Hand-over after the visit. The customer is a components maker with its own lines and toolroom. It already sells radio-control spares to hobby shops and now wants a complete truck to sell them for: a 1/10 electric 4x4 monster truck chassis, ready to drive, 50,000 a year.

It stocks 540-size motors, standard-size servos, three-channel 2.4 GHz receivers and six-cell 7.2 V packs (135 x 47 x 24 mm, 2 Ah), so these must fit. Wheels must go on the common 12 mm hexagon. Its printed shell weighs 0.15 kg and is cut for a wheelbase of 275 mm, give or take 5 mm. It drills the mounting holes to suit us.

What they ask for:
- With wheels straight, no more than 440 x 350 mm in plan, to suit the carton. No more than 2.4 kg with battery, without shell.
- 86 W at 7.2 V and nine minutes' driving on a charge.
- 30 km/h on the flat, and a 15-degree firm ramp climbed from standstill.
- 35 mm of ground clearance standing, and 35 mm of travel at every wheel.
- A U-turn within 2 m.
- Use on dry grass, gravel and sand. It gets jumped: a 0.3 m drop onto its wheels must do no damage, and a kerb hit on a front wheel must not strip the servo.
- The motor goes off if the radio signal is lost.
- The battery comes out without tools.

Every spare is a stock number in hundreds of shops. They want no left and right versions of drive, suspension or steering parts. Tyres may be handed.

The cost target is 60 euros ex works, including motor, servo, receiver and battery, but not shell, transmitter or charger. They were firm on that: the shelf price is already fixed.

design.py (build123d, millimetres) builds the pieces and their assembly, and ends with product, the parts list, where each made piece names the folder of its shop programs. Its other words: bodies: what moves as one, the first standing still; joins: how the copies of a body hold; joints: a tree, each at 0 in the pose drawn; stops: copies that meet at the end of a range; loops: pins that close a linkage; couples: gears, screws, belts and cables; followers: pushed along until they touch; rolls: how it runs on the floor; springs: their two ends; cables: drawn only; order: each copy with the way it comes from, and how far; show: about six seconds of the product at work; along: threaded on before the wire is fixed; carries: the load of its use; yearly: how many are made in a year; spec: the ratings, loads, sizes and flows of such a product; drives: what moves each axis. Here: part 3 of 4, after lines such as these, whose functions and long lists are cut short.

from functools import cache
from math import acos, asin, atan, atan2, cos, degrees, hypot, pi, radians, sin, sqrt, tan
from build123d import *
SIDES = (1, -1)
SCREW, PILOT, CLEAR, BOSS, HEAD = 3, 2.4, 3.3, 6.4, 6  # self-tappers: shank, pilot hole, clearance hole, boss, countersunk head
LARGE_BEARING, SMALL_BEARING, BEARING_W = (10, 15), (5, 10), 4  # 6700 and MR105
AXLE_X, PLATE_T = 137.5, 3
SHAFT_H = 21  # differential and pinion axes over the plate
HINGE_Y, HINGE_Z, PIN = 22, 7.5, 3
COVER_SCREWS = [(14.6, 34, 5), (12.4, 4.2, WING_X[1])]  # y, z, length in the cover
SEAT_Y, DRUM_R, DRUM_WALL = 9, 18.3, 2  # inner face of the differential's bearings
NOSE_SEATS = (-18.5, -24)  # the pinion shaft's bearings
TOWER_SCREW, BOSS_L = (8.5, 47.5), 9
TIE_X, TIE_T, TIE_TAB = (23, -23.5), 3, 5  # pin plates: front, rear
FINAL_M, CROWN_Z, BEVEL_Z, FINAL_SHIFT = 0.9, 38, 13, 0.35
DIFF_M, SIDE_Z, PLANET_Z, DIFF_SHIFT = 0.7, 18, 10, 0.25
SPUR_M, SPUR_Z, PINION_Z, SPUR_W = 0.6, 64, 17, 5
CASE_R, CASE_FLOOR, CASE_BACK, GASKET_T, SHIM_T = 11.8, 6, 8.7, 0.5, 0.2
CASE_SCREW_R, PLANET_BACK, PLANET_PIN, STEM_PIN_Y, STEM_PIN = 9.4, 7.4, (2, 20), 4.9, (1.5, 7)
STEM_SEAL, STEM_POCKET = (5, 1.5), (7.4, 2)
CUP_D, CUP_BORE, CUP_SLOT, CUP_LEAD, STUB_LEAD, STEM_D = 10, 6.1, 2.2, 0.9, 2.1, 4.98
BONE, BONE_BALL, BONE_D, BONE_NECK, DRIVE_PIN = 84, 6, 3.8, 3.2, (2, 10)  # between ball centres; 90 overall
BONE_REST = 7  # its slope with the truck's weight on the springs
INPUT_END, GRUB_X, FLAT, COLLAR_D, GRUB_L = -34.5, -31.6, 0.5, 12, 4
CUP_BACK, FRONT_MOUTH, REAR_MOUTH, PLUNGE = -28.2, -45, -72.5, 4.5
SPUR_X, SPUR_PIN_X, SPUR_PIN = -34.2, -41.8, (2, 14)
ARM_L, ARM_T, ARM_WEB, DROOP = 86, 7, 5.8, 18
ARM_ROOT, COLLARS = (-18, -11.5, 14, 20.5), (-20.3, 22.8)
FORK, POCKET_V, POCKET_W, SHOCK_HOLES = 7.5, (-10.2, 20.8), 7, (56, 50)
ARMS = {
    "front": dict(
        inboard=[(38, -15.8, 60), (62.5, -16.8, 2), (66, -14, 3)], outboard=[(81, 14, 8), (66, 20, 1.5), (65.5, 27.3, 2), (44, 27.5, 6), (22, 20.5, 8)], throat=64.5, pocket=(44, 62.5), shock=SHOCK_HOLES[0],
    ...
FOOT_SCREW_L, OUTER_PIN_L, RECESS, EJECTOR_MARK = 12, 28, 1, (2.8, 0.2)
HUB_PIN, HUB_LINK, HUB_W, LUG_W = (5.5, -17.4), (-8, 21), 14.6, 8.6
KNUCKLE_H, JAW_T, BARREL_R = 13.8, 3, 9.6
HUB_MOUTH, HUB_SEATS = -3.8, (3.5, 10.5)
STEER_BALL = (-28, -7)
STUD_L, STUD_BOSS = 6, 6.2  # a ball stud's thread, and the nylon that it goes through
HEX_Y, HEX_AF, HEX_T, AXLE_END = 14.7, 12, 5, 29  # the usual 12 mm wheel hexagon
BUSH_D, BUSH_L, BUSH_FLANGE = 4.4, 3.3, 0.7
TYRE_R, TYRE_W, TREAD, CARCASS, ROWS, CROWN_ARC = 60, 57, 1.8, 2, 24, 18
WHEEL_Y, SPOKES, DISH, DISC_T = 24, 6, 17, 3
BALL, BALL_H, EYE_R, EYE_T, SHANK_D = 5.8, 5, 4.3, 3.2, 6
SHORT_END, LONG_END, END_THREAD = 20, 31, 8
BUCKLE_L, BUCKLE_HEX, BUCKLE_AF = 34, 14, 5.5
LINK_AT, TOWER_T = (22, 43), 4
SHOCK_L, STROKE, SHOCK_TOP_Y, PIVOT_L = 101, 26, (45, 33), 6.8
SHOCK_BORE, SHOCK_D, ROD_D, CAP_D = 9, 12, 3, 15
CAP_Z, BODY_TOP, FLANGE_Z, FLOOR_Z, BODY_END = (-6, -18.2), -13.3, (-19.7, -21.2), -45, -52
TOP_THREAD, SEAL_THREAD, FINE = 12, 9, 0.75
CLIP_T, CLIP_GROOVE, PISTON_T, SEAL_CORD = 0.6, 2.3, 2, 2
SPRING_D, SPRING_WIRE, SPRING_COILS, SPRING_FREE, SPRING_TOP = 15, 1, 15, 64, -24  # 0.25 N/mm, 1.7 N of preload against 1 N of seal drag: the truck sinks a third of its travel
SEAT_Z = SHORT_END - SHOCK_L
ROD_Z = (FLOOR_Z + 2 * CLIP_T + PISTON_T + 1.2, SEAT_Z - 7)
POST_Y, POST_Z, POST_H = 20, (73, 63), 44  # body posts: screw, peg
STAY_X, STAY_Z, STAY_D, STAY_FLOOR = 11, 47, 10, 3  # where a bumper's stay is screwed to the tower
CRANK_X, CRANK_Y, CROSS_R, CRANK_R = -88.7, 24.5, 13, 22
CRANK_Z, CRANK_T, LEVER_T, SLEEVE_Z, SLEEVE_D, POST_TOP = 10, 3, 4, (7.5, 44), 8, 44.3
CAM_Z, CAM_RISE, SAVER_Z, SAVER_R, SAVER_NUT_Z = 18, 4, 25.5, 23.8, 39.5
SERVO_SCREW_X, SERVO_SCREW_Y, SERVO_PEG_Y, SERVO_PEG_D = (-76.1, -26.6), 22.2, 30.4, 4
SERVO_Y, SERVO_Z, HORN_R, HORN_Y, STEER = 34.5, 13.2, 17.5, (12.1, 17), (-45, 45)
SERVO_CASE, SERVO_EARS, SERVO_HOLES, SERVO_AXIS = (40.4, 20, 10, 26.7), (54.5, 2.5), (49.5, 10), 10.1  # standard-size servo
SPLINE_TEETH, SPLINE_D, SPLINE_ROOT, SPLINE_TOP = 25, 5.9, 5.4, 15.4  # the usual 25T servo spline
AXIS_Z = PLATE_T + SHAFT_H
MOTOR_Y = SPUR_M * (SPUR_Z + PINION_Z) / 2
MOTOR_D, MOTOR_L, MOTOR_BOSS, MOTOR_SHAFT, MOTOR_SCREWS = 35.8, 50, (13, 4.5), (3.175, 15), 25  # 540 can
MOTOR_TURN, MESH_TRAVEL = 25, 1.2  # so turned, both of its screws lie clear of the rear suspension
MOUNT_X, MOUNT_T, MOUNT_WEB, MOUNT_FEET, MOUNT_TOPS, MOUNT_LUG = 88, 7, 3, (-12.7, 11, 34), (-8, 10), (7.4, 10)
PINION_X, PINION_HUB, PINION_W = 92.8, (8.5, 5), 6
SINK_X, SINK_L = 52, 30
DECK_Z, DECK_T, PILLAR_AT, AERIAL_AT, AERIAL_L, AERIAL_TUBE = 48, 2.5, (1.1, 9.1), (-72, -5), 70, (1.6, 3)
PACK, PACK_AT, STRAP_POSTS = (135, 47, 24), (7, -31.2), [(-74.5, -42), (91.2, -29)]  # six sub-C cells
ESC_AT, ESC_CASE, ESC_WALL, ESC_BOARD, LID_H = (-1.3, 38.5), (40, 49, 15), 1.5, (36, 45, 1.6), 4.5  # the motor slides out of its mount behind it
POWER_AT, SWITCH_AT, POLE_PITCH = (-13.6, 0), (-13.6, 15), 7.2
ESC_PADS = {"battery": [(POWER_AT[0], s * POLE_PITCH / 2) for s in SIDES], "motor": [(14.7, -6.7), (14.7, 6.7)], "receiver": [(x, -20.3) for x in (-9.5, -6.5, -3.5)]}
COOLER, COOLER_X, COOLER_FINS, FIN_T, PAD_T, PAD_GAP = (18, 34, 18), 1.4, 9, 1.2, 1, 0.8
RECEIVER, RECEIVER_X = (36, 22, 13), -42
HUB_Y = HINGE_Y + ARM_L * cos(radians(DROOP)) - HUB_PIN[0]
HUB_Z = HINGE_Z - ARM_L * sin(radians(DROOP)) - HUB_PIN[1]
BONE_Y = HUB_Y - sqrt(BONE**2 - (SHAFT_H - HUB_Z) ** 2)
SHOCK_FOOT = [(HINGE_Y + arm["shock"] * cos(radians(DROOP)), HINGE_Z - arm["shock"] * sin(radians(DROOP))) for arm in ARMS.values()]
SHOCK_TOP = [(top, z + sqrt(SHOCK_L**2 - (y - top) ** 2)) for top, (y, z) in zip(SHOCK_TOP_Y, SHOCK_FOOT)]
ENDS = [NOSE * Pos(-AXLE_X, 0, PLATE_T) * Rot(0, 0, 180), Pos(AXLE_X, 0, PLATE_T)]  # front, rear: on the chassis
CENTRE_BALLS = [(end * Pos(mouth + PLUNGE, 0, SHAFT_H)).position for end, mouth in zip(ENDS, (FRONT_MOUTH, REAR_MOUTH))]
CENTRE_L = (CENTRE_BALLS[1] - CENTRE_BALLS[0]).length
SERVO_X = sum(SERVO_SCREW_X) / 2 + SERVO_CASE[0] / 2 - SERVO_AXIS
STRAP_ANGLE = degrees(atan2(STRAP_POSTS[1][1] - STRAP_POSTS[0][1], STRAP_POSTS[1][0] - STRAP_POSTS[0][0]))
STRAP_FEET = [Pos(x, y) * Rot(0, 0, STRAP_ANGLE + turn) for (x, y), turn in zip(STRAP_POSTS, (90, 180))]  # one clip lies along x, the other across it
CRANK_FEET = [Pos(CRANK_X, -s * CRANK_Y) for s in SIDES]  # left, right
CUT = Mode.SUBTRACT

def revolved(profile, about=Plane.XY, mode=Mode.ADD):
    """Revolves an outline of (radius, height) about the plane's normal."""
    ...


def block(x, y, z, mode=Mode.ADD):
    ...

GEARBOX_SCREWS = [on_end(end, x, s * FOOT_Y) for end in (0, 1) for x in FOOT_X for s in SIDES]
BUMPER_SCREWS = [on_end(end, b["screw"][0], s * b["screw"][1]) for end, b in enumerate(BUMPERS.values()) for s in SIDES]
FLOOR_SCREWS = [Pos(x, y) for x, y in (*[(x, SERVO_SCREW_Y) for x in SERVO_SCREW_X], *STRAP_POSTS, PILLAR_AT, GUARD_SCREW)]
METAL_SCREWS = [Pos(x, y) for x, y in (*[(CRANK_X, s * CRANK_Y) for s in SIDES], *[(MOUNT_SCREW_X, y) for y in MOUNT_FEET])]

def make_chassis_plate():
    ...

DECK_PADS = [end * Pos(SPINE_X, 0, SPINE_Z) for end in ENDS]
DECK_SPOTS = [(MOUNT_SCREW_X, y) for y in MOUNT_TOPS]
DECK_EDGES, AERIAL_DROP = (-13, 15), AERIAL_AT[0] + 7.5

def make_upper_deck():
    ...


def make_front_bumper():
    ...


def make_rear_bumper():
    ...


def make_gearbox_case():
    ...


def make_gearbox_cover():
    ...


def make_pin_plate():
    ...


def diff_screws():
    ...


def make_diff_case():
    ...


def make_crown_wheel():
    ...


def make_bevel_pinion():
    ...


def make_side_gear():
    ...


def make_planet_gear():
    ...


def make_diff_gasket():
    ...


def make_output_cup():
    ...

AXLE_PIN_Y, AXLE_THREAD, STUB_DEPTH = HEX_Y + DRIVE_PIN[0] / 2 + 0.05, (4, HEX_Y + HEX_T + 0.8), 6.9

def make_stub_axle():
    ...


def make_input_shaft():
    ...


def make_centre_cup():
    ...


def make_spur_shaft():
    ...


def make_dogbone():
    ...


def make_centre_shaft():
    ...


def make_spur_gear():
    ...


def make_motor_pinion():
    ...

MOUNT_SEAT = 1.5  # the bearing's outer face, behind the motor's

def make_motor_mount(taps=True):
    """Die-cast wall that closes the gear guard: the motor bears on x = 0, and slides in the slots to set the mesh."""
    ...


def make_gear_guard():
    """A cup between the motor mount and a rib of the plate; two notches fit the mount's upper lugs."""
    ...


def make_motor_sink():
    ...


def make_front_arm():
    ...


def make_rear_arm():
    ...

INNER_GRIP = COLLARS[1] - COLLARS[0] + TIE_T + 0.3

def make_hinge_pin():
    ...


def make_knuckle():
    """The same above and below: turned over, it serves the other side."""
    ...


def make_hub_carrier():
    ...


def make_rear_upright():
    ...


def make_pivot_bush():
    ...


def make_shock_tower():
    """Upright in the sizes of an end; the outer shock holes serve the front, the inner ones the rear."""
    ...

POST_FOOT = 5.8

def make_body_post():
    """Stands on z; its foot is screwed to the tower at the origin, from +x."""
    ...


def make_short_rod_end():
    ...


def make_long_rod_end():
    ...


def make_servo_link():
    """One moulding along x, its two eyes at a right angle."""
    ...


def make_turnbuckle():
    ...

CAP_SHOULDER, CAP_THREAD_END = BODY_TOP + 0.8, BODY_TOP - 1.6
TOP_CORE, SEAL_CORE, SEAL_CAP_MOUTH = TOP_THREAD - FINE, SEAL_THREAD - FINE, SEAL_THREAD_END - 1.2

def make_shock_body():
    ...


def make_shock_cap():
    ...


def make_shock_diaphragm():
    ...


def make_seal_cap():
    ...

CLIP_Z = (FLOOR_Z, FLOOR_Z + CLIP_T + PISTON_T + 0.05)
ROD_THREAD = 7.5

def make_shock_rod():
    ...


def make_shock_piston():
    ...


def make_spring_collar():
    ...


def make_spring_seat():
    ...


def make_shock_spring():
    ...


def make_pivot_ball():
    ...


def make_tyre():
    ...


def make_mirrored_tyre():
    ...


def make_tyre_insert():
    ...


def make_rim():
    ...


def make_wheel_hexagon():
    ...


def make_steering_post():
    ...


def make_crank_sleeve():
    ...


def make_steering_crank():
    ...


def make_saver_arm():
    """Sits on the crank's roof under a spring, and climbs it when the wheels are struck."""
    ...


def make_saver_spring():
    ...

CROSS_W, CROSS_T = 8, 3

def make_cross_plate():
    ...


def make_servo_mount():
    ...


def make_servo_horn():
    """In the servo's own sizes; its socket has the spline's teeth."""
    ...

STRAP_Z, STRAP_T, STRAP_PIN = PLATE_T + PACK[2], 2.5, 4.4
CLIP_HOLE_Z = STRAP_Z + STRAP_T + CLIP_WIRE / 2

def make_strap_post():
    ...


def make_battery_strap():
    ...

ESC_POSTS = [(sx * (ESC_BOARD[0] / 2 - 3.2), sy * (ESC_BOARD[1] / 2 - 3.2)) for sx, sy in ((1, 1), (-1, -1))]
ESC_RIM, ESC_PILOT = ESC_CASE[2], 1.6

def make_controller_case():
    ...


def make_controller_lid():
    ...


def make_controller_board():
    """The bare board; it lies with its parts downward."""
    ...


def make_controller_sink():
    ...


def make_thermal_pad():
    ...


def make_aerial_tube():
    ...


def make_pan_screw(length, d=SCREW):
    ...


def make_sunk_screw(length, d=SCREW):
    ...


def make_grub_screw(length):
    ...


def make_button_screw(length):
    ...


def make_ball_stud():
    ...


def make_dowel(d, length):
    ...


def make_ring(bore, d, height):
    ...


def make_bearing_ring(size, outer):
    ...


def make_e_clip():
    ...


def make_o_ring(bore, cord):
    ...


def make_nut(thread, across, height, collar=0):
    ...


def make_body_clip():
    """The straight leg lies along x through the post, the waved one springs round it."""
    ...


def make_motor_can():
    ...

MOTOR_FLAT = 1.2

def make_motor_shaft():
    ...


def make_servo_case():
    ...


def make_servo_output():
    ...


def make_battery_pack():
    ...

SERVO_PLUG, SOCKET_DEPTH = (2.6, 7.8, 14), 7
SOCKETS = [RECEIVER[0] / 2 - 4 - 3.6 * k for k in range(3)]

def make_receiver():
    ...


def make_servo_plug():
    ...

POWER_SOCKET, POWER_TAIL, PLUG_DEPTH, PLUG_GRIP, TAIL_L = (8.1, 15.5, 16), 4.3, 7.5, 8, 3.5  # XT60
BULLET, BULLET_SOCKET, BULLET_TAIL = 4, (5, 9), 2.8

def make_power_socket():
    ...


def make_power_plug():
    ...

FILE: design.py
def make_motor_socket():
    d, height = BULLET_SOCKET
    with BuildPart() as bullet_socket:
        revolved([(0, -TAIL_L), (BULLET_TAIL / 2, -TAIL_L), (BULLET_TAIL / 2, 0), (d / 2, 0), (d / 2, height), (BULLET / 2, height), (BULLET / 2, height - PLUG_DEPTH), (0, height - PLUG_DEPTH)])
    return bullet_socket.part


def make_motor_plug():
    with BuildPart() as plug:
        revolved([(0, 0.5 - PLUG_DEPTH), (BULLET / 2, 0.5 - PLUG_DEPTH, 1), (BULLET / 2, 0), (2.7, 0), (2.7, PLUG_GRIP, 0.8), (0, PLUG_GRIP)])
    return plug.part


SWITCH, SWITCH_LEVER, SWITCH_TRAVEL, SWITCH_PINS, SWITCH_PEGS = (4.4, 8.6, 4.5), (1.5, 2, 4), 2, (-2, 0, 2), (-4.1, 4.1)


def make_switch_body():
    with BuildPart() as body:
        Box(*SWITCH, align=(Align.CENTER, Align.CENTER, Align.MIN))
        with Locations((0, 0, SWITCH[2])):
            Box(SWITCH_LEVER[0] + 0.2, SWITCH_LEVER[1] + SWITCH_TRAVEL, 2, mode=CUT)
        for width, places in ((0.4, SWITCH_PINS), (1.1, SWITCH_PEGS)):
            for y in places:
                block((-width / 2, width / 2), (y - 0.2, y + 0.2), (-TAIL_L, 0))
    return body.part


def make_switch_slider():
    with BuildPart() as slider:
        with Locations((0, SWITCH_TRAVEL / 2, SWITCH[2] - 1)):
            Box(*SWITCH_LEVER[:2], SWITCH_LEVER[2] + 1, align=(Align.CENTER, Align.CENTER, Align.MIN))
    return slider.part


# ---------------------------------------------------------------- where things stand
X, Y, Z = Vector(1, 0, 0), Vector(0, 1, 0), Vector(0, 0, 1)
OVER = Rot(180, 0, 0)


def spot(place, *at):
    return (place * Pos(*at)).position


def way(place, direction=Z):
    return spot(place, *direction) - place.position


def frame(place, at, z=Z, x=None):
    return place * Plane(at, x_dir=x, z_dir=z).location


def between(a, b, x):
    """From a toward b along z."""
    z = (b - a).normalized()
    return Plane(a, x_dir=x - z * x.dot(z), z_dir=z).location


def link(stud_a, stud_b):
    """The rod ends on two ball studs, and the middle of the line that joins them."""
    a, b = spot(stud_a, 0, 0, BALL_H), spot(stud_b, 0, 0, BALL_H)
    run = (b - a).normalized()
    eyes = [Plane(at, x_dir=run * s, z_dir=way(stud) - run * way(stud).dot(run)).location for at, stud, s in ((a, stud_a, 1), (b, stud_b, -1))]
    return *eyes, between((a + b) / 2, b, way(stud_a))


# With the springs fully out, the kicked-up nose sets the plate half a degree nose down.
FRONT_AXLE, REAR_AXLE = [spot(end, 0, 0, HUB_Z) for end in ENDS]
CHASSIS = Pos(REAR_AXLE.X, 0, TYRE_R) * Rot(0, -degrees(atan2(FRONT_AXLE.Z - REAR_AXLE.Z, REAR_AXLE.X - FRONT_AXLE.X)), 0) * Pos(-REAR_AXLE)
END = [CHASSIS * end for end in ENDS]
END_NAMES = list(ARMS)
CORNERS = [(e, s) for e in (0, 1) for s in SIDES]
CORNER_NAMES = ["front left", "front right", "rear right", "rear left"]

DIFF = [frame(end, (0, 0, SHAFT_H), Y, -X) for end in END]
DIFF_SIDE = [DIFF[e] * (Rot() if s > 0 else OVER) for e, s in CORNERS]  # +z toward that corner
PLANETS = [frame(diff, (0, 0, 0), X * s, Z) * Rot(0, 0, 180 / PLANET_Z) for diff in DIFF for s in SIDES]
INPUT = [frame(end, (0, 0, SHAFT_H), X, Y) for end in END]
CENTRE = between(*[spot(CHASSIS, *ball) for ball in CENTRE_BALLS], Y)
MOTOR = frame(CHASSIS, (MOUNT_X, MOTOR_Y, AXIS_Z), X, Z) * Rot(0, 0, MOTOR_TURN)
ROTOR = MOTOR * Rot(0, 0, -MOTOR_TURN - 90 / PINION_Z)
SPUR = INPUT[1] * Pos(0, 0, SPUR_X) * OVER

ARM = [END[e] * Pos(0, s * HINGE_Y, HINGE_Z) * Rot(-DROOP if s > 0 else 180 + DROOP, 0, 0) for e, s in CORNERS]
HUB_AT = [END[e] * Pos(0, s * HUB_Y, HUB_Z) for e, s in CORNERS]
HUB = [at * Rot(0, 0, 0 if s > 0 else 180) for at, (e, s) in zip(HUB_AT, CORNERS)]
KNUCKLE = [HUB_AT[0], HUB_AT[1] * OVER]
AXLE = [frame(at, (0, 0, 0), Y * s, X) for at, (e, s) in zip(HUB_AT, CORNERS)]
TYRE = [Plane(spot(axle, 0, 0, WHEEL_Y), x_dir=-Z, z_dir=-Y).location for axle in AXLE]
DOGBONE = [between(spot(side, 0, 0, BONE_Y), axle.position, way(axle, X)) for side, axle in zip(DIFF_SIDE, AXLE)]
KINGPINS = [frame(hub, (0, 0, s * KNUCKLE_H), Z * s, X) for hub in HUB[:2] for s in SIDES]
PIN_HEAD = [TIE_X[0] + TIE_T + 0.1, COLLARS[1] + 0.1]
INNER_PINS = [frame(END[e], (PIN_HEAD[e], s * HINGE_Y, HINGE_Z), X, Z) for e, s in CORNERS]
OUTER_PINS = [frame(arm, (0, ARM_L, 0), X, Y) for arm in ARM]

SHOCK = [between(spot(END[e], v, s * SHOCK_TOP[e][0], SHOCK_TOP[e][1]), spot(END[e], v, s * SHOCK_FOOT[e][0], SHOCK_FOOT[e][1]), way(END[e], X)) * OVER for e, s in CORNERS for v in POCKET_V]
SHOCK_EYES = [frame(shock, (0, 0, -SHOCK_L), X, Z) for shock in SHOCK]
SHOCK_HEADS = [frame(shock, (0, 0, 0), X * (1 if k % 2 else -1), Z) for k, shock in enumerate(SHOCK)]  # +z away from the tower
SHOCK_FEET = [head * Pos(-SHOCK_L, 0, 0) for head in SHOCK_HEADS]

CRANKS = [CHASSIS * foot for foot in CRANK_FEET]
CROSS_BUSHES = [crank * Pos(-CROSS_R, 0, CRANK_Z) * OVER for crank in CRANKS]
SERVO = frame(CHASSIS, (SERVO_X, SERVO_Y, SERVO_Z), Y, X)
HORN = SERVO * Rot(0, 0, 360 / SPLINE_TEETH)  # one tooth aft of upright, it gives equal locks
TOWER_STUDS = [frame(END[e], (TOWER_T, s * LINK_AT[0], LINK_AT[1]), X, Z) for e, s in CORNERS]
HUB_STUDS = [frame(at, (LUG_W / 2, s * HUB_LINK[0], HUB_LINK[1]), X, Z) for at, (e, s) in zip(HUB_AT, CORNERS)]
CRANK_STUDS = [crank * Pos(-CRANK_R, 0, CRANK_Z + CRANK_T) for crank in CRANKS]
KNUCKLE_STUDS = [at * Pos(STEER_BALL[0], s * STEER_BALL[1], -STUD_BOSS / 2) * OVER for at, s in zip(HUB_AT, SIDES)]
SERVO_STUDS = [HORN * Pos(0, -HORN_R, HORN_Y[1]), CRANKS[1] * Pos(0, SAVER_R, SAVER_Z + LEVER_T / 2)]
LINKS = [link(a, b) for a, b in zip(TOWER_STUDS + CRANK_STUDS, HUB_STUDS + KNUCKLE_STUDS)]  # four upper links, two track rods
BUCKLES = [middle * Pos(0, 0, (LONG_END - SHORT_END) / 2) for inner, outer, middle in LINKS]
SERVO_LINK = link(*SERVO_STUDS)

BODY_POSTS = [END[e] * Pos(TOWER_T, s * POST_Y, POST_Z[0]) for e, s in CORNERS]
STRAP_PLACES = [CHASSIS * foot for foot in STRAP_FEET]
DECK_TOP = CHASSIS * Pos(0, sum(DECK_EDGES) / 2, DECK_Z + DECK_T)
ESC = CHASSIS * Pos(*ESC_AT, PLATE_T)
ESC_TOP = ESC * Pos(0, 0, ESC_RIM)
POWER, SWITCH_PLACE, BULLETS = ESC_TOP * Pos(*POWER_AT), ESC_TOP * Pos(*SWITCH_AT), [ESC_TOP * Pos(x, y) for x, y in ESC_PADS["motor"]]

BOX_SCREWS = [frame(end, (length, s * y, z), X) for y, z, length in COVER_SCREWS for end in END for s in SIDES]
TOWER_SCREWS = [frame(END[e], (TOWER_T, s * TOWER_SCREW[0], TOWER_SCREW[1]), X) for e, s in CORNERS]
DECK_SCREWS = [CHASSIS * pad * Pos(0, 0, DECK_T + lift) for pad, lift in zip(DECK_PADS, (0.5, 0))]
STAY_SCREWS = [frame(end, (STAY_X + STAY_FLOOR, 0, STAY_Z), X) for end in END]
DECK_BOLTS = [crank * Pos(0, 0, POST_TOP + DECK_T) for crank in CRANKS] + [CHASSIS * Pos(x, y, DECK_Z + DECK_T) for x, y in DECK_SPOTS]
EAR_SCREWS = [frame(CHASSIS, (x, SERVO_Y + SERVO_EARS[1], SERVO_Z + s * SERVO_HOLES[1] / 2), Y) for x in SERVO_SCREW_X for s in SIDES]
GRUBS = [frame(shaft, (0, STEM_D / 2 - FLAT + GRUB_L, GRUB_X), Y) for shaft in INPUT] + [frame(ROTOR, (0, MOTOR_FLAT + 3, PINION_X - MOUNT_X + PINION_HUB[1] / 2), Y)]

LARGE_SEATS = [side * Pos(0, 0, SEAT_Y) for side in DIFF_SIDE] + [axle * Pos(0, 0, HUB_SEATS[0]) for axle in AXLE] + [frame(CHASSIS, (MOUNT_X + MOUNT_SEAT, 0, AXIS_Z), X)]
SMALL_SEATS = [shaft * Pos(0, 0, z - BEARING_W) for shaft in INPUT for z in NOSE_SEATS] + [axle * Pos(0, 0, HUB_SEATS[1]) for axle in AXLE]
DRIVE_PINS = [frame(bone, (0, 0, z), X) for bone in DOGBONE for z in (0, BONE)] + [frame(CENTRE, (0, 0, z), X) for z in (0, CENTRE_L)]

if __name__ == "__main__":
    case, cover, diff_case, crown, side_gear, planet, pinion = make_gearbox_case(), make_gearbox_cover(), make_diff_case(), make_crown_wheel(), make_side_gear(), make_planet_gear(), make_bevel_pinion()
    front_arm, rear_arm, carrier, knuckle, upright, tower = make_front_arm(), make_rear_arm(), make_hub_carrier(), make_knuckle(), make_rear_upright(), make_shock_tower()
    tyre, mirrored_tyre, rim, insert = make_tyre(), make_mirrored_tyre(), make_rim(), make_tyre_insert()
    screw_8, screw_10, screw_12, screw_16, screw_22, sunk_12 = *[make_pan_screw(n) for n in (8, 10, 12, 16, 22)], make_sunk_screw(12)
    stud, e_clip, turnbuckle = make_ball_stud(), make_e_clip(), make_turnbuckle()

    def each(piece, places):
        return [place * piece for place in places]

    def dowels(d, length, middles):
        return each(make_dowel(d, length), [middle * Pos(0, 0, -length / 2) for middle in middles])

    assembly = Compound(children=[
        CHASSIS * make_chassis_plate(),  # Chassis plate-1
        CHASSIS * make_upper_deck(),  # Upper deck-1
        END[0] * make_front_bumper(),  # Front bumper-1
        END[1] * make_rear_bumper(),  # Rear bumper-1
        *each(case, END),  # Gearbox case
        *each(cover, END),  # Gearbox cover
        *each(make_pin_plate(), [frame(end, (x, 0, 0), X, Y) for end, x in zip(END, TIE_X)]),  # Pin plate
        *each(diff_case, DIFF),  # Differential case
        *each(crown, DIFF),  # Crown wheel
        *each(make_diff_gasket(), [diff * Pos(0, 0, -CASE_FLOOR) for diff in DIFF]),  # Differential gasket
        *each(make_sunk_screw(10, 2), [diff * Pos(x, y, -CASE_BACK) * OVER for diff in DIFF for x, y in diff_screws()]),  # Crown screw
        *each(side_gear, [side * OVER for side in DIFF_SIDE]),  # Side gear
        *each(planet, PLANETS),  # Planet gear
        *dowels(*PLANET_PIN, [frame(diff, (0, 0, 0), X) for diff in DIFF]),  # Planet pin
        *each(make_output_cup(), DIFF_SIDE),  # Output cup
        *dowels(*STEM_PIN, [frame(side, (0, 0, STEM_PIN_Y), Y) for side in DIFF_SIDE]),  # Stem pin
        *each(make_ring(5, 10, SHIM_T), [side * Pos(0, 0, CASE_FLOOR - SHIM_T) for side in DIFF_SIDE]),  # Gear shim
        *each(make_o_ring(*STEM_SEAL), [side * Pos(0, 0, CASE_FLOOR + STEM_POCKET[1] / 2) for side in DIFF_SIDE]),  # Stem seal
        *each(pinion, INPUT),  # Bevel pinion
        *each(make_input_shaft(), INPUT),  # Pinion shaft
        INPUT[0] * make_centre_cup(),  # Centre cup-1
        INPUT[1] * make_spur_shaft(),  # Spur shaft-1
        SPUR * make_spur_gear(),  # Spur gear-1
        *dowels(*SPUR_PIN, [frame(INPUT[1], (0, 0, SPUR_PIN_X), Y)]),  # Spur pin
        CENTRE * make_centre_shaft(),  # Centre shaft-1
        *each(make_dogbone(), DOGBONE),  # Dogbone
        *dowels(*DRIVE_PIN, DRIVE_PINS),  # Drive pin
        *each(make_grub_screw(GRUB_L), GRUBS[:2]),  # Grub screw
        GRUBS[2] * make_grub_screw(3),  # Pinion grub screw-1
        *each(make_bearing_ring(LARGE_BEARING, True), LARGE_SEATS),  # Large bearing outer ring
        *each(make_bearing_ring(LARGE_BEARING, False), LARGE_SEATS),  # Large bearing inner ring
        *each(make_bearing_ring(SMALL_BEARING, True), SMALL_SEATS),  # Small bearing outer ring
        *each(make_bearing_ring(SMALL_BEARING, False), SMALL_SEATS),  # Small bearing inner ring
        CHASSIS * Pos(MOUNT_X, 0, 0) * make_motor_mount(),  # Motor mount-1
        MOTOR * make_motor_can(),  # Motor can-1
        ROTOR * make_motor_shaft(),  # Motor shaft-1
        ROTOR * Pos(0, 0, PINION_X - MOUNT_X) * make_motor_pinion(),  # Motor pinion-1
        frame(CHASSIS, (SINK_X, MOTOR_Y, AXIS_Z), X, Y) * make_motor_sink(),  # Motor heat sink-1
        *each(make_button_screw(10), [MOTOR * Pos(s * MOTOR_SCREWS / 2, 0, MOUNT_T) for s in SIDES]),  # Motor screw
        CHASSIS * make_gear_guard(),  # Gear guard-1
        *each(front_arm, ARM[:2]),  # Front arm
        *each(rear_arm, ARM[2:]),  # Rear arm
        *each(make_hinge_pin(), INNER_PINS),  # Hinge pin
        *each(e_clip, [pin * Pos(0, 0, -INNER_GRIP - CLIP_T) * Rot(0, 0, 180) for pin in INNER_PINS]),  # Hinge clip
        *dowels(PIN, OUTER_PIN_L, OUTER_PINS),  # Hub pin
        *each(carrier, HUB[:2]),  # Hub carrier
        *each(knuckle, KNUCKLE),  # Knuckle
        *each(upright, HUB[2:]),  # Rear upright
        *each(make_pivot_bush(), KINGPINS + CROSS_BUSHES),  # Pivot bush
        *each(screw_10, [bush * Pos(0, 0, BUSH_L + BUSH_FLANGE) for bush in KINGPINS + CROSS_BUSHES]),  # Pivot screw
        *each(make_stub_axle(), AXLE),  # Stub axle
        *each(make_ring(5, 7, SHIM_T), [axle * Pos(0, 0, HEX_Y - SHIM_T) for axle in AXLE]),  # Axle shim
        *dowels(*DRIVE_PIN, [frame(axle, (0, 0, AXLE_PIN_Y), Y) for axle in AXLE]),  # Axle pin
        *each(make_wheel_hexagon(), [axle * Pos(0, 0, HEX_Y) for axle in AXLE]),  # Wheel hexagon
        *each(rim, [axle * Pos(0, 0, WHEEL_Y) for axle in AXLE]),  # Rim
        *each(insert, TYRE),  # Tyre insert
        *each(tyre, TYRE[1::2]),  # Tyre
        *each(mirrored_tyre, TYRE[::2]),  # Mirrored tyre
        *each(make_nut(4, 7, 3.2, 1.8), [axle * Pos(0, 0, HEX_Y + HEX_T + DISC_T) for axle in AXLE]),  # Wheel nut
        *each(tower, END),  # Shock tower
        *each(make_body_post(), BODY_POSTS),  # Body post
        *each(make_shock_body(), SHOCK),  # Shock body
        *each(make_shock_cap(), SHOCK),  # Shock cap
        *each(make_shock_diaphragm(), SHOCK),  # Shock diaphragm
        *each(make_seal_cap(), SHOCK),  # Seal cap
        *each(make_o_ring(ROD_D, SEAL_CORD), [shock * Pos(0, 0, BODY_END + 0.2 + SEAL_CORD * k) for shock in SHOCK for k in (0.5, 1.55)]),  # Rod seal
        *each(make_shock_rod(), SHOCK),  # Shock rod
        *each(make_shock_piston(), [shock * Pos(0, 0, FLOOR_Z + CLIP_T + 0.03) for shock in SHOCK]),  # Shock piston
        *each(e_clip, [shock * Pos(0, 0, z + 0.02) for shock in SHOCK for z in CLIP_Z]),  # Piston clip
        *each(make_spring_collar(), SHOCK),  # Spring collar
        *each(make_shock_spring(), [shock * Pos(0, 0, SEAT_Z) for shock in SHOCK]),  # Shock spring
        *each(make_spring_seat(), SHOCK),  # Spring seat
        *each(make_pivot_ball(), SHOCK_HEADS + SHOCK_FEET),  # Pivot ball
        *each(screw_16, [head * Pos(0, 0, PIVOT_L / 2) for head in SHOCK_HEADS]),  # Shock screw
        *each(make_grub_screw(FOOT_SCREW_L), [foot * Pos(0, 0, FOOT_SCREW_L / 2) for foot in SHOCK_FEET]),  # Shock foot screw
        *each(make_long_rod_end(), [inner for inner, outer, middle in LINKS]),  # Long rod end
        *each(make_short_rod_end(), [outer for inner, outer, middle in LINKS] + SHOCK_EYES),  # Short rod end
        *each(turnbuckle, BUCKLES[:4]),  # Camber turnbuckle
        *each(turnbuckle, BUCKLES[4:]),  # Turnbuckle
        SERVO_LINK[0] * make_servo_link(),  # Servo link-1
        *each(stud, TOWER_STUDS + CRANK_STUDS + HUB_STUDS + KNUCKLE_STUDS + SERVO_STUDS),  # Ball stud
        *each(make_steering_post(), CRANKS),  # Steering post
        *each(make_crank_sleeve(), CRANKS),  # Crank sleeve
        *each(make_steering_crank(), CRANKS),  # Steering crank
        CRANKS[1] * make_saver_arm(),  # Servo saver arm-1
        CRANKS[1] * Pos(0, 0, SAVER_Z) * make_saver_spring(),  # Saver spring-1
        CRANKS[1] * Pos(0, 0, SAVER_NUT_Z) * make_nut(SLEEVE_D, 13, 4),  # Saver nut-1
        CHASSIS * Pos(CRANK_X - CROSS_R, 0, CRANK_Z - 0.15 - CROSS_T) * make_cross_plate(),  # Cross plate-1
        *each(make_servo_mount(), [CHASSIS * Pos(x, 0, 0) for x in SERVO_SCREW_X]),  # Servo mount
        SERVO * make_servo_case(),  # Servo case-1
        SERVO * make_servo_output(),  # Servo output-1
        HORN * make_servo_horn(),  # Servo horn-1
        SERVO * Pos(0, 0, HORN_Y[1]) * make_pan_screw(6),  # Horn screw-1
        *each(screw_10, EAR_SCREWS),  # Servo screw
        CHASSIS * Pos(*PACK_AT, PLATE_T) * make_battery_pack(),  # Battery pack-1
        *each(make_strap_post(), STRAP_PLACES),  # Strap post
        CHASSIS * Pos(*STRAP_POSTS[0], STRAP_Z) * Rot(0, 0, STRAP_ANGLE) * make_battery_strap(),  # Battery strap-1
        *each(make_body_clip(), [post * Pos(0, 0, CLIP_HOLE_Z) for post in STRAP_PLACES]),  # Strap clip
        ESC * make_controller_case(),  # Controller case-1
        ESC_TOP * OVER * make_controller_board(),  # Controller board-1
        ESC_TOP * Pos(COOLER_X, 0, 0) * make_thermal_pad(),  # Thermal pad-1
        ESC_TOP * Pos(COOLER_X, 0, PAD_GAP) * make_controller_sink(),  # Controller heat sink-1
        ESC_TOP * make_controller_lid(),  # Controller lid-1
        *each(make_pan_screw(12, 2), [ESC_TOP * Pos(x, y, LID_H) for x, y in ESC_POSTS]),  # Lid screw
        DECK_TOP * Pos(RECEIVER_X, 0, 0) * make_receiver(),  # Receiver-1
        *each(make_servo_plug(), [DECK_TOP * Pos(RECEIVER_X + x, 0, RECEIVER[2] - SOCKET_DEPTH) for x in SOCKETS[:2]]),  # Channel plug
        SWITCH_PLACE * make_switch_body(),  # Switch body-1
        SWITCH_PLACE * make_switch_slider(),  # Switch slider-1
        POWER * make_power_socket(),  # Power socket-1
        POWER * Pos(0, 0, POWER_SOCKET[2]) * make_power_plug(),  # Power plug-1
        *each(make_motor_socket(), BULLETS),  # Motor socket
        *each(make_motor_plug(), [bullet * Pos(0, 0, BULLET_SOCKET[1]) for bullet in BULLETS]),  # Motor plug
        CHASSIS * Pos(*AERIAL_AT, DECK_Z + 1.5) * make_aerial_tube(),  # Aerial tube-1
        *each(sunk_12, [CHASSIS * place * OVER for place in GEARBOX_SCREWS + FLOOR_SCREWS]),  # Chassis screw
        *each(make_sunk_screw(10), [CHASSIS * place * OVER for place in BUMPER_SCREWS]),  # Bumper screw
        *each(make_sunk_screw(8), [CHASSIS * place * OVER for place in METAL_SCREWS]),  # Chassis machine screw
        *each(screw_12, BOX_SCREWS[:4] + TOWER_SCREWS + [frame(post, (POST_FOOT, 0, 0), X) for post in BODY_POSTS] + DECK_SCREWS + STAY_SCREWS),  # Pan screw
        *each(screw_22, BOX_SCREWS[4:]),  # Long pan screw
        *each(screw_8, DECK_BOLTS),  # Deck screw
    ])


# ---------------------------------------------------------------- the product
def made(name, material, finish, **more):
    return {name: {"folder": name.lower().replace(" ", "_"), "material": material, "finish": finish, **more}}


def bought(name, sold_as, finish="steel", material="steel", **more):
    return {name: {"bought": sold_as, "material": material, "finish": finish, **more}}


def thread(male, d, pitch, start, end, left=False):
    return {"male": male, "d": d, "pitch": pitch, "from": start, "to": end, **({"left": True} if left else {})}


def shank(length, pitch, d=SCREW, start=0):
    """A screw's thread; a negative pitch forms its own."""
    return [thread(True, d, pitch, (0, 0, -start), (0, 0, -length))]


def tapper(name, length, sunk=False, d=SCREW):
    head = "countersunk" if sunk else "pan head"
    return bought(name, f"self-tapping screw {d} x {length}, {head}, cross recess", "blackened steel", threads=shank(length, -0.4 * d, d, (d / 2 + 0.15) * sunk))


def machine_screw(name, length, sunk=False):
    head = "countersunk" if sunk else "pan head"
    return bought(name, f"machine screw M3 x {length}, {head}, cross recess", "blackened steel", threads=shank(length, 0.5, SCREW, (SCREW / 2 + 0.15) * sunk))


def copies(name, k, count=1, first=0):
    """The names of the k-th set of so many copies."""
    return [f"{name}-{first + k * count + i + 1}" for i in range(count)]


def one(name, k):
    return f"{name}-{k + 1}"


def ones(k, *names):
    return [one(name, k) for name in names]


NYLON, FILLED, ACETAL = "PA6", "PA6-GF30", "acetal (POM)"
BLACK, BLUE, CASE_BLUE = "#2b2c2e plastic", "#1c9be0 anodised aluminium", "#1f3f9a plastic"
CUP_STEEL, GEAR_STEEL, WIRE_STEEL = "steel C45", "case-hardening steel 16MnCr5", "cold-heading steel C10C"
BONE_STEEL, PIN_STEEL = "alloy steel 42CrMo4", "bolt steel 23MnB4"  # quenched and tempered bar; wire, hardened after heading
ALLOY, SHEET_ALLOY, EXTRUDED, BRASS = "aluminium 6061-T6", "aluminium 5052-H32", "aluminium 6063-T6", "brass C360"
GRUB_HOLE = [thread(False, SCREW, 0.5, (0, COLLAR_D / 2, GRUB_X), (0, 2.5, GRUB_X))]
BUCKLE_THREADS = [thread(True, SCREW, 0.5, (0, 0, s * BUCKLE_L / 2), (0, 0, s * (BUCKLE_HEX / 2 + 1.5)), s < 0) for s in SIDES]  # left-handed in the long rod end: a turn sets 1 mm
MOTOR_NAME, SERVO_NAME = "small brushed DC motor 540, 7.2 V, 20000 rpm, with suppression capacitors", "hobby servo standard 40 g with potentiometer, 0.4 N m"
SWITCH_NAME = "slide switch SPDT 8.6 x 4.4, for a board, 12 V 0.1 A"

PIECES = {
    **made("Chassis plate", FILLED, "#3a3c3e plastic"), **made("Upper deck", FILLED, BLACK), **made("Front bumper", NYLON, BLACK), **made("Rear bumper", NYLON, BLACK),
    **made("Gearbox case", FILLED, BLACK), **made("Gearbox cover", FILLED, BLACK), **made("Pin plate", SHEET_ALLOY, BLUE),
    **made("Differential case", FILLED, BLACK), **made("Crown wheel", GEAR_STEEL, "steel"), **made("Bevel pinion", GEAR_STEEL, "steel"),
    **made("Side gear", GEAR_STEEL, "steel"), **made("Planet gear", GEAR_STEEL, "steel"), **made("Differential gasket", "card", "card"),
    **made("Output cup", CUP_STEEL, "blackened steel"), **made("Pinion shaft", CUP_STEEL, "blackened steel"),
    **made("Centre cup", CUP_STEEL, "blackened steel", threads=GRUB_HOLE), **made("Spur shaft", CUP_STEEL, "blackened steel", threads=GRUB_HOLE),
    **made("Spur gear", ACETAL, "white plastic"), **made("Centre shaft", ALLOY, BLUE), **made("Dogbone", BONE_STEEL, "blackened steel"),
    **made("Stub axle", CUP_STEEL, "blackened steel", threads=[thread(True, AXLE_THREAD[0], 0.7, (0, 0, AXLE_END), (0, 0, AXLE_THREAD[1]))]),
    **made("Motor mount", "aluminium A380", "aluminium"), **made("Motor pinion", BRASS, "brass"), **made("Motor heat sink", EXTRUDED, BLUE), **made("Gear guard", NYLON, BLACK),
    **made("Front arm", FILLED, BLACK), **made("Rear arm", FILLED, BLACK), **made("Hinge pin", PIN_STEEL, "blackened steel"),
    **made("Hub carrier", FILLED, BLACK), **made("Knuckle", FILLED, BLACK), **made("Rear upright", FILLED, BLACK), **made("Pivot bush", WIRE_STEEL, "blackened steel"),
    **made("Wheel hexagon", FILLED, BLACK), **made("Rim", "ABS", "#b4b4aa chrome"), **made("Tyre insert", "foam", "grey foam"),
    **made("Tyre", "rubber NR", "#343432 rubber"), **made("Mirrored tyre", "rubber NR", "#343432 rubber"),
    **made("Shock tower", FILLED, BLACK), **made("Body post", NYLON, BLACK),
    **made("Shock body", ACETAL, BLACK, threads=[thread(True, TOP_THREAD, FINE, (0, 0, CAP_THREAD_END), (0, 0, CAP_Z[1])), thread(True, SEAL_THREAD, FINE, (0, 0, BODY_END + 1.6), (0, 0, SEAL_CAP_MOUTH))]),
    **made("Shock cap", NYLON, BLACK, threads=[thread(False, TOP_THREAD, FINE, (0, 0, CAP_Z[1]), (0, 0, CAP_THREAD_END))]),
    **made("Seal cap", NYLON, BLACK, threads=[thread(False, SEAL_THREAD, FINE, (0, 0, SEAL_CAP_MOUTH), (0, 0, BODY_END + 1.6))]),
    **made("Shock diaphragm", "rubber NBR", "black rubber"), **made("Shock piston", ACETAL, "white plastic"),
    **made("Shock rod", "stainless steel 304", "steel", threads=[thread(True, ROD_D, 0.5, (0, 0, ROD_Z[1]), (0, 0, ROD_Z[1] + ROD_THREAD))]),
    **made("Spring collar", NYLON, BLACK), **made("Spring seat", NYLON, BLACK), **made("Shock spring", "spring steel", "blackened steel"), **made("Pivot ball", BRASS, "brass"),
    **{name: piece for kind, length in (("Long", LONG_END), ("Short", SHORT_END))
       for name, piece in made(f"{kind} rod end", NYLON, BLACK, threads=[thread(False, SCREW, 0.5, (length, 0, 0), (length - END_THREAD, 0, 0), kind == "Long")]).items()},
    **made("Turnbuckle", ALLOY, BLUE, threads=BUCKLE_THREADS), **made("Camber turnbuckle", ALLOY, "black anodised aluminium", folder="turnbuckle", threads=BUCKLE_THREADS),
    **made("Steering post", WIRE_STEEL, "zinc steel"), **made("Crank sleeve", BRASS, "brass"), **made("Steering crank", FILLED, BLACK),
    **made("Servo saver arm", FILLED, BLACK), **made("Saver spring", "spring steel", "blackened steel"), **made("Cross plate", FILLED, BLACK),
    **made("Servo mount", FILLED, BLACK), **made("Servo horn", FILLED, BLACK), **made("Servo link", NYLON, BLACK), **made("Strap post", FILLED, BLACK), **made("Battery strap", NYLON, BLACK),
    **made("Controller case", "ABS", CASE_BLUE), **made("Controller lid", "ABS", CASE_BLUE), **made("Controller board", "FR4", "green"),
    **made("Controller heat sink", EXTRUDED, "aluminium"), **made("Aerial tube", "PP", BLACK),

    **tapper("Chassis screw", 12, True), **tapper("Bumper screw", 10, True), **tapper("Crown screw", 10, True, 2), **tapper("Lid screw", 12, d=2),
    **tapper("Pivot screw", 10), **tapper("Servo screw", 10), **tapper("Pan screw", 12), **tapper("Shock screw", 16), **tapper("Long pan screw", 22),
    **machine_screw("Chassis machine screw", 8, True), **machine_screw("Deck screw", 8), **machine_screw("Horn screw", 6),
    # Every screw and nut that goes into metal is set with thread lock; the wheel nuts lock themselves.
    "Motor screw": {"bought": "ISO7380 M3x10"},  # a 2 mm key reaches them from the tail, through the gear guard
    "Grub screw": {"bought": f"ISO4026 M3x{GRUB_L}"}, "Pinion grub screw": {"bought": "ISO4026 M3x3"}, "Wheel nut": {"bought": "ISO10511 M4"},
    "Saver nut": {"bought": "ISO4035 M8x0.75"},  # a thin nut of that form with an extra-fine thread
    "Hinge clip": {"bought": "DIN6799 2.3"}, "Piston clip": {"bought": "DIN6799 2.3"}, "Stem seal": {"bought": "ORING 5x1.5"},
    **bought("Rod seal", "O-ring 3 x 2, NBR, 50 Shore A", "black rubber", "rubber NBR"),
    **{name: {"bought": f"hardened dowel pin {d} x {length}, ISO 8734", "material": "bearing steel 100Cr6", "finish": "steel"} for name, (d, length) in {"Planet pin": PLANET_PIN, "Stem pin": STEM_PIN, "Spur pin": SPUR_PIN, "Drive pin": DRIVE_PIN, "Axle pin": DRIVE_PIN}.items()},
    **bought("Hub pin", f"grooved pin {PIN} x {OUTER_PIN_L}, centre grooves, ISO 8742"),
    **bought("Shock foot screw", f"set screw M3 x {FOOT_SCREW_L}, hexagon socket", "blackened steel", threads=shank(FOOT_SCREW_L, -0.5)),  # it forms its thread in the nylon
    **bought("Gear shim", "shim ring 5 x 10 x 0.2"), **bought("Axle shim", "shim ring 5 x 7 x 0.2"),
    **bought("Ball stud", f"ball stud {BALL}, self-tapping 3 x {STUD_L}", "blackened steel", threads=shank(STUD_L, -1.2)),
    **bought("Strap clip", "R-clip 1.2 mm, spring steel", material="spring steel", flexible=True),
    **{name: piece for size, sold in (("Large", "ball bearing 6700ZZ, 10 x 15 x 4"), ("Small", "ball bearing MR105ZZ, 5 x 10 x 4")) for part in ("outer", "inner")
       for name, piece in bought(f"{size} bearing {part} ring", sold).items()},
    **bought("Motor can", MOTOR_NAME, "zinc steel", grams=158, threads=[thread(False, SCREW, 0.5, (s * MOTOR_SCREWS / 2, 0, 0), (s * MOTOR_SCREWS / 2, 0, -4)) for s in SIDES]),
    **bought("Motor shaft", MOTOR_NAME, grams=1.2),  # the armature's mass is counted with the can
    **bought("Servo case", SERVO_NAME, "black plastic", "PA6-GF30", grams=39),
    **bought("Servo output", SERVO_NAME, "brass", "brass", grams=1, threads=[thread(False, SCREW, 0.5, (0, 0, SPLINE_TOP), (0, 0, SPLINE_TOP - 5))]),
    **bought("Battery pack", "NiMH battery pack 7.2 V 2 Ah, six sub-C cells, with a self-resetting 30 A breaker", "#d9a441 plastic", "PVC", grams=320),
    **bought("Thermal pad", f"thermal pad {COOLER[0]} x {COOLER[1]} x {PAD_T}", "grey rubber", "silicone"),
    **bought("Receiver", "radio receiver 2.4 GHz, 3 channels, 5 V", CASE_BLUE, "ABS", grams=9),
    **bought("Channel plug", "servo plug, 3 poles, keyed", "black plastic", "PA6", grams=0.4),
    **bought("Switch body", SWITCH_NAME, "black plastic", "PA6", grams=0.4), **bought("Switch slider", SWITCH_NAME, "black plastic", "PA6", grams=0.02),
    **bought("Power socket", "battery connector socket XT60, 2 poles, keyed, 60 A", "yellow plastic", "PA6", grams=3.4), **bought("Power plug", "battery connector plug XT60, 2 poles, keyed, 60 A", "yellow plastic", "PA6", grams=3.4),
    **bought("Motor socket", "bullet connector socket 4 mm, for a board, 60 A", "brass", "brass", grams=0.9), **bought("Motor plug", "bullet connector plug 4 mm, sleeved, 60 A", "black plastic", "brass", grams=1.2),
}

bodies, joins, joints, loops, couples, followers, stops, springs, order = {"frame": ["Chassis plate-1"]}, [], [], [], [], [], [], [], []


def joint(name, kind, on, place, members, limits=None, **more):
    """A body, and the joint about or along the place's z that carries it."""
    bodies[name] = members
    joints.append({"name": name, "type": kind, "on": on, "moves": name, "at": place.position, "axis": way(place), **({"range": limits} if limits else {}), **more})


def loop(first, second, place, **more):
    loops.append({"between": [first, second], "at": place.position, "axis": way(place), **more})


def gears(follows, drive, ratio, *meshing):
    couples.append({"follows": follows, "drive": drive, "ratio": ratio, "between": list(meshing)})


def put(names, place=CHASSIS, direction=Z, travel=30, **more):
    return {"put": [names] if isinstance(names, str) else names, "from": way(place, direction), "travel": travel, **more}


def bearing(size, k):
    return ones(k, f"{size} bearing outer ring", f"{size} bearing inner ring")


def link_parts(k):
    return [one("Camber turnbuckle", k) if k < 4 else one("Turnbuckle", k - 4), *ones(k, "Long rod end", "Short rod end")]


def others(name):
    """The track rods tie these three together; while one moves."""
    return {other: 0 for other in ("steering servo", "front left arm", "front right arm") if other != name}


def arm_travel(e):
    """How far an arm rises until its shocks are shut."""
    y, z = SHOCK_TOP[e][0] - HINGE_Y, SHOCK_TOP[e][1] - HINGE_Z
    reach, lever = hypot(y, z), ARMS[END_NAMES[e]]["shock"]
    return round(DROOP + degrees(atan2(z, y) - acos((reach**2 + lever**2 - (SHOCK_L - STROKE) ** 2) / (2 * reach * lever))) - 0.05, 1)


# Drive: motor, spur, centre shaft, two differentials; the bevel gears run in grease
joint("spur", "hinge", "frame", INPUT[1], ["Spur shaft-1", "Spur gear-1", "Spur pin-1", *ones(1, "Pinion shaft", "Bevel pinion", "Grub screw"), *copies("Small bearing inner ring", 1, 2), "Large bearing inner ring-9"])
joint("rotor", "hinge", "frame", ROTOR, ["Motor shaft-1", "Motor pinion-1", "Pinion grub screw-1"])
joint("front pinion", "hinge", "frame", INPUT[0], ["Centre cup-1", *ones(0, "Pinion shaft", "Bevel pinion", "Grub screw"), *copies("Small bearing inner ring", 0, 2)])
joint("centre shaft", "hinge", "frame", CENTRE, ["Centre shaft-1", *copies("Drive pin", 4, 2)])  # it floats in two cups
gears("rotor", "spur", -SPUR_Z / PINION_Z, "Motor pinion-1", "Spur gear-1")
gears("centre shaft", "spur", 1, "Drive pin-10", "Spur shaft-1")
gears("front pinion", "centre shaft", -1, "Centre cup-1", "Drive pin-9")
joins += [["Spur pin-1", "Spur shaft-1", "press"], *[[pin, "Centre shaft-1", "press"] for pin in copies("Drive pin", 4, 2)], ["Large bearing outer ring-9", "Motor mount-1", "press"],
          ["Motor heat sink-1", "Motor can-1", "press"]]  # the sink is an open clip that springs onto the can
for e, end in enumerate(END_NAMES):
    diff = f"{end} differential"
    joint(diff, "hinge", "frame", DIFF[e], [*ones(e, "Differential case", "Crown wheel", "Differential gasket", "Planet pin"), *copies("Crown screw", e, 4),
                                            *[n for name in ("Gear shim", "Stem seal", "Large bearing inner ring") for n in copies(name, e, 2)]])
    gears(diff, ("front pinion", "spur")[e], -BEVEL_Z / CROWN_Z, *ones(e, "Crown wheel", "Bevel pinion"))
    joins += [[*ones(e, "Bevel pinion", "Pinion shaft"), "press"], *[[ring_, one("Gearbox case", e), "press"] for ring_ in copies("Small bearing outer ring", e, 2)]]
    left, right = CORNER_NAMES[2 * e], CORNER_NAMES[2 * e + 1]
    for i in (0, 1):
        k = 2 * e + i
        joint(f"{CORNER_NAMES[k]} side gear", "hinge", diff, DIFF_SIDE[k], ones(k, "Side gear", "Output cup", "Stem pin"))
        joint(f"{end} planet {i + 1}", "hinge", diff, PLANETS[k], [one("Planet gear", k)])
        gears(f"{end} planet {i + 1}", f"{left} side gear", SIDE_Z / PLANET_Z, one("Planet gear", k), one("Side gear", 2 * e))
    gears(f"{right} side gear", f"{end} planet 1", PLANET_Z / SIDE_Z, one("Side gear", 2 * e + 1), one("Planet gear", 2 * e))

# Steering
joint("steering servo", "hinge", "frame", SERVO, ["Servo output-1", "Servo horn-1", "Horn screw-1", "Ball stud-13"], STEER, after=others("steering servo"))
for i, side in enumerate(("left", "right")):
    saver = ["Servo saver arm-1", "Saver spring-1", "Saver nut-1", "Ball stud-14"] * i
    joint(f"{side} crank", "hinge", "frame", CRANKS[i], [*ones(i, "Steering crank", "Crank sleeve"), *ones(4 + i, "Ball stud", "Pivot bush", "Pivot screw"), *saver])
    joins.append([*ones(i, "Steering crank", "Crank sleeve"), "press"])
joint("cross plate", "hinge", "right crank", CROSS_BUSHES[1], ["Cross plate-1"])
loop("cross plate", "left crank", CROSS_BUSHES[0])
joint("servo link", "ball", "steering servo", frame(SERVO_LINK[0], (0, 0, 0), X), ["Servo link-1"], [-60, 60])
loop("servo link", "right crank", SERVO_LINK[1], type="ball")

# Corners
for k, ((e, s), corner) in enumerate(zip(CORNERS, CORNER_NAMES)):
    arm, carrier_body, wheel, bone = (f"{corner} {part}" for part in ("arm", "hub", "wheel", "dogbone"))
    arm_copy, hub_copy = one(f"{END_NAMES[e].title()} arm", k % 2), one(("Hub carrier", "Rear upright")[e], k % 2)
    barrel, outer_rings = one(("Knuckle", "Rear upright")[e], k % 2), ones(4 + k, "Large bearing outer ring", "Small bearing outer ring")
    tyre_copy = one(("Mirrored tyre", "Tyre")[k % 2], k // 2)
    joint(arm, "hinge", "frame", frame(ARM[k], (0, 0, 0), X * s), [arm_copy, *copies("Shock foot screw", k, 2)], [0, arm_travel(e)], holds_by="load", **({} if e else {"after": others(arm)}))
    joint(carrier_body, "hinge", arm, OUTER_PINS[k], [hub_copy, one("Hub pin", k), one("Ball stud", 6 + k), *outer_rings * e])
    joint(f"{corner} upper link", "ball", "frame", frame(LINKS[k][0], (0, 0, 0), X), link_parts(k), [-40, 40])
    loop(f"{corner} upper link", carrier_body, LINKS[k][1], type="ball")
    if e == 0:
        joint(f"{corner} knuckle", "hinge", carrier_body, HUB[k], [barrel, *outer_rings, one("Ball stud", 10 + k), *copies("Pivot bush", k, 2), *copies("Pivot screw", k, 2)])
        joint(f"{corner} track rod", "ball", f"{corner[6:]} crank", frame(LINKS[4 + k][0], (0, 0, 0), X), link_parts(4 + k), [-40, 40])
        loop(f"{corner} track rod", f"{corner} knuckle", LINKS[4 + k][1], type="ball")
    joint(wheel, "hinge", carrier_body if e else f"{corner} knuckle", AXLE[k],
          [*ones(k, "Stub axle", "Axle shim", "Axle pin", "Wheel hexagon", "Rim", "Tyre insert", "Wheel nut"), tyre_copy, *ones(4 + k, "Large bearing inner ring", "Small bearing inner ring")])
    joint(bone, "ball", f"{corner} side gear", frame(END[e], (0, s * BONE_Y, SHAFT_H), (0, s * cos(radians(BONE_REST)), -sin(radians(BONE_REST)))), [one("Dogbone", k), *copies("Drive pin", k, 2)], [-35, 35])
    loop(wheel, bone, frame(AXLE[k], (0, 0, 0), X), type="slot", along=way(AXLE[k]))
    gears(f"{bone}.turn", f"{corner} side gear", 0, one("Drive pin", 2 * k), one("Output cup", k))  # its pin swings in the slot, and cannot turn in it
    followers.append({"joint": wheel, "between": [one("Stub axle", k), one("Drive pin", 2 * k + 1)], "pushed": True})
    joins += [[one("Hub pin", k), hub_copy, "press"], [tyre_copy, one("Rim", k), "glue"], *[[ring_, barrel, "press"] for ring_ in outer_rings],
              *[[pin, one("Dogbone", k), "press"] for pin in copies("Drive pin", k, 2)]]
    for i, which in enumerate(("inner", "outer")):
        n, shock = 2 * k + i, f"{corner} {which} shock"
        joint(shock, "hinge", "frame", SHOCK_HEADS[n], [*ones(n, "Shock body", "Shock cap", "Shock diaphragm", "Seal cap", "Spring collar", "Shock spring"), *copies("Rod seal", n, 2)])
        joint(f"{shock} rod", "slide", shock, SHOCK[n], [*ones(n, "Shock rod", "Shock piston", "Spring seat"), *copies("Piston clip", n, 2), one("Short rod end", 6 + n), one("Pivot ball", 8 + n)], [0, STROKE])
        loop(f"{shock} rod", arm, SHOCK_FEET[n])
        stops += [{"joint": f"{shock} rod", "at": 0, "between": [one("Piston clip", 2 * n), one("Shock body", n)]}, {"joint": f"{shock} rod", "at": STROKE, "between": ones(n, "Spring seat", "Seal cap")}]
        joins += [[*ones(n, "Pivot ball", "Shock cap"), "snap"], [one("Pivot ball", 8 + n), one("Short rod end", 6 + n), "snap"]]
        springs.append({"copy": one("Shock spring", n), "from": [f"{shock} rod", spot(SHOCK[n], 0, 0, SEAT_Z)], "to": [shock, spot(SHOCK[n], 0, 0, SPRING_TOP)]})
joins += [[one("Long rod end", k), one("Ball stud", k), "snap"] for k in range(6)] + [["Servo link-1", "Ball stud-13", "snap"]]  # the ends that close the loops snap on likewise
joint("switch", "slide", "frame", frame(SWITCH_PLACE, (0, 0, SWITCH[2]), -Y), ["Switch slider-1"], [0, SWITCH_TRAVEL])
joins += [[name, "Controller board-1", "solder"] for name in ("Switch body-1", "Power socket-1", *copies("Motor socket", 0, 2))]
joins += [["Receiver-1", "Upper deck-1", "glue"]]  # it and the controller stand on double-sided tape
joins += [["Controller case-1", "Chassis plate-1", "glue"], ["Thermal pad-1", "Controller heat sink-1", "glue"], ["Aerial tube-1", "Upper deck-1", "press"]]  # the pad is tacky, and the lid holds both down
joins += [["Power plug-1", "Power socket-1", "press"], *[pair + ["press"] for k in (0, 1) for pair in (ones(k, "Motor plug", "Motor socket"), [one("Channel plug", k), "Receiver-1"])]]  # plugs, held by their sprung contacts


# Order of assembly
def group(name, *steps):
    order.append({"group": name, "steps": list(steps)})


def cup_steps(k):
    """An output cup through its hub, sealed and pinned to its side gear."""
    side = DIFF_SIDE[k]
    return [put(one("Output cup", k), side), put(one("Stem seal", k), side, -Z), put(one("Gear shim", k), side, -Z),
            {"put": [one("Stem pin", k)], "path": [way(side, Y) * 6.3, way(side, -Z) * 20]}, put(one("Side gear", k), side, -Z)]


def rocked_on(k):
    """A track rod slides in between its two balls, and is rocked onto both."""
    middle, askew = LINKS[k][2], 12
    return {"put": [f"@link {k + 1}"], "turn": {"at": middle.position, "axis": way(middle, -Y), "angle": askew}, "from": way(middle * Rot(0, -askew, 0)), "travel": 70}


def threaded_on():
    """The front gearbox slides onto the centre shaft with its nose raised, and sinks onto its pegs."""
    pivot, raised = spot(END[0], FRONT_MOUTH + PLUNGE, 0, SHAFT_H / 3), 3
    return {"put": ["@front gearbox"], "turn": {"at": pivot, "axis": way(CHASSIS, Y), "angle": raised}, "path": [way(END[0] * Rot(0, -raised, 0), X) * 11, way(CHASSIS) * 60]}


def swung_in(n):
    """A shock drops into the arm's pocket a little askew, and then swings up to the tower."""
    foot, up, askew = SHOCK_FEET[n], way(END[n // 4]), 2.6
    return {"put": [f"@shock {n + 1}"], "turn": {"at": foot.position, "axis": way(foot, -Y), "angle": askew}, "path": [up * 11, way(foot) * 4, up * 60]}


for e, end in enumerate(END_NAMES):
    k, shaft = 2 * e, INPUT[e]
    group(f"{end} crown", {"put": [one("Crown wheel", e)]}, put(bearing("Large", k + 1), DIFF_SIDE[k + 1]), *cup_steps(k + 1), put(one("Differential gasket", e), DIFF[e]))
    group(f"{end} planets", {"put": [one("Planet pin", e)]}, *[put(one("Planet gear", k + i), PLANETS[k + i], -Z) for i in (0, 1)])
    group(f"{end} differential", {"put": [one("Differential case", e)]}, put(bearing("Large", k), DIFF_SIDE[k]), *cup_steps(k),
          put(f"@{end} planets", DIFF[e], -Z), put(f"@{end} crown", DIFF[e], -Z), put(copies("Crown screw", e, 4), DIFF[e], -Z))
    group(f"{end} pinion", {"put": [one("Pinion shaft", e)]}, put(one("Bevel pinion", e), shaft))
    spur = [put("Spur gear-1", shaft, -Z, 50), put("Spur pin-1", shaft, Y)] * e
    group(f"{end} gearbox", {"put": [one("Gearbox case", e)]}, put(bearing("Small", k), shaft), put(bearing("Small", k + 1), shaft, -Z), put(f"@{end} pinion", shaft, Z, 45),
          put(("Centre cup-1", "Spur shaft-1")[e], shaft, -Z), put(one("Grub screw", e), GRUBS[e]), *spur, put(f"@{end} differential", shaft), put(one("Gearbox cover", e), shaft),
          put(copies("Pan screw", e, 2) + copies("Long pan screw", e, 2), shaft))
    group(f"{end} tower", {"put": [one("Shock tower", e)]}, put(copies("Ball stud", e, 2), shaft), put(copies("Body post", e, 2), shaft), put(copies("Pan screw", e, 2, 8), shaft))
group("rotor", {"put": ["Motor can-1", "Motor shaft-1"]}, put("Motor pinion-1", ROTOR), put("Pinion grub screw-1", GRUBS[2]), put("Motor heat sink-1", MOTOR, -Z, 60))
group("motor", {"put": ["Motor mount-1"]}, put(bearing("Large", 8), MOTOR), put("@rotor", MOTOR, -Z), put(copies("Motor screw", 0, 2), MOTOR))
group("centre shaft", {"put": ["Centre shaft-1"]}, put(copies("Drive pin", 4, 2), CENTRE, X))
group("rear drive", {"put": ["@rear gearbox"]}, put("@motor", MOTOR, -Z, 40))
for i, side in enumerate(("left", "right")):
    saver = [put("Servo saver arm-1"), put("Ball stud-14"), put("Saver spring-1"), put("Saver nut-1")] * i
    group(f"{side} crank", {"put": [one("Crank sleeve", i)]}, put(one("Steering crank", i)), put(one("Ball stud", 4 + i)), *saver)
group("bellcranks", {"put": ["Cross plate-1"]}, put(copies("Pivot bush", 2, 2), direction=-Z), put("@left crank"), put("@right crank"), put(copies("Pivot screw", 2, 2), direction=-Z))
group("servo", {"put": ["Servo case-1", "Servo output-1"]}, put(copies("Servo mount", 0, 2), SERVO, -Z), put(copies("Servo screw", 0, 4), SERVO),
      put("Servo horn-1", SERVO), put(["Horn screw-1", "Ball stud-13"], SERVO))
for k, (inner, outer, middle) in enumerate(LINKS):
    group(f"link {k + 1}", {"put": link_parts(k)[:1]}, put(one("Long rod end", k), inner, -X), put(one("Short rod end", k), outer, -X))
for n, shock in enumerate(SHOCK):
    group(f"piston {n + 1}", {"put": [one("Shock rod", n)]}, put(one("Piston clip", 2 * n), shock, -X), put(one("Shock piston", n), shock), put(one("Piston clip", 2 * n + 1), shock, -X))
    group(f"shock {n + 1}", {"put": [one("Shock body", n)]}, put(f"@piston {n + 1}", shock, Z, 80),
          *[put(name, shock, -Z, 70) for name in (one("Rod seal", 2 * n + 1), one("Rod seal", 2 * n), *ones(n, "Seal cap", "Spring collar", "Shock spring", "Spring seat"), one("Short rod end", 6 + n))],
          put(one("Shock diaphragm", n), shock), put(one("Shock cap", n), shock), put(copies("Pivot ball", n) + copies("Pivot ball", n, 1, 8), shock, X))
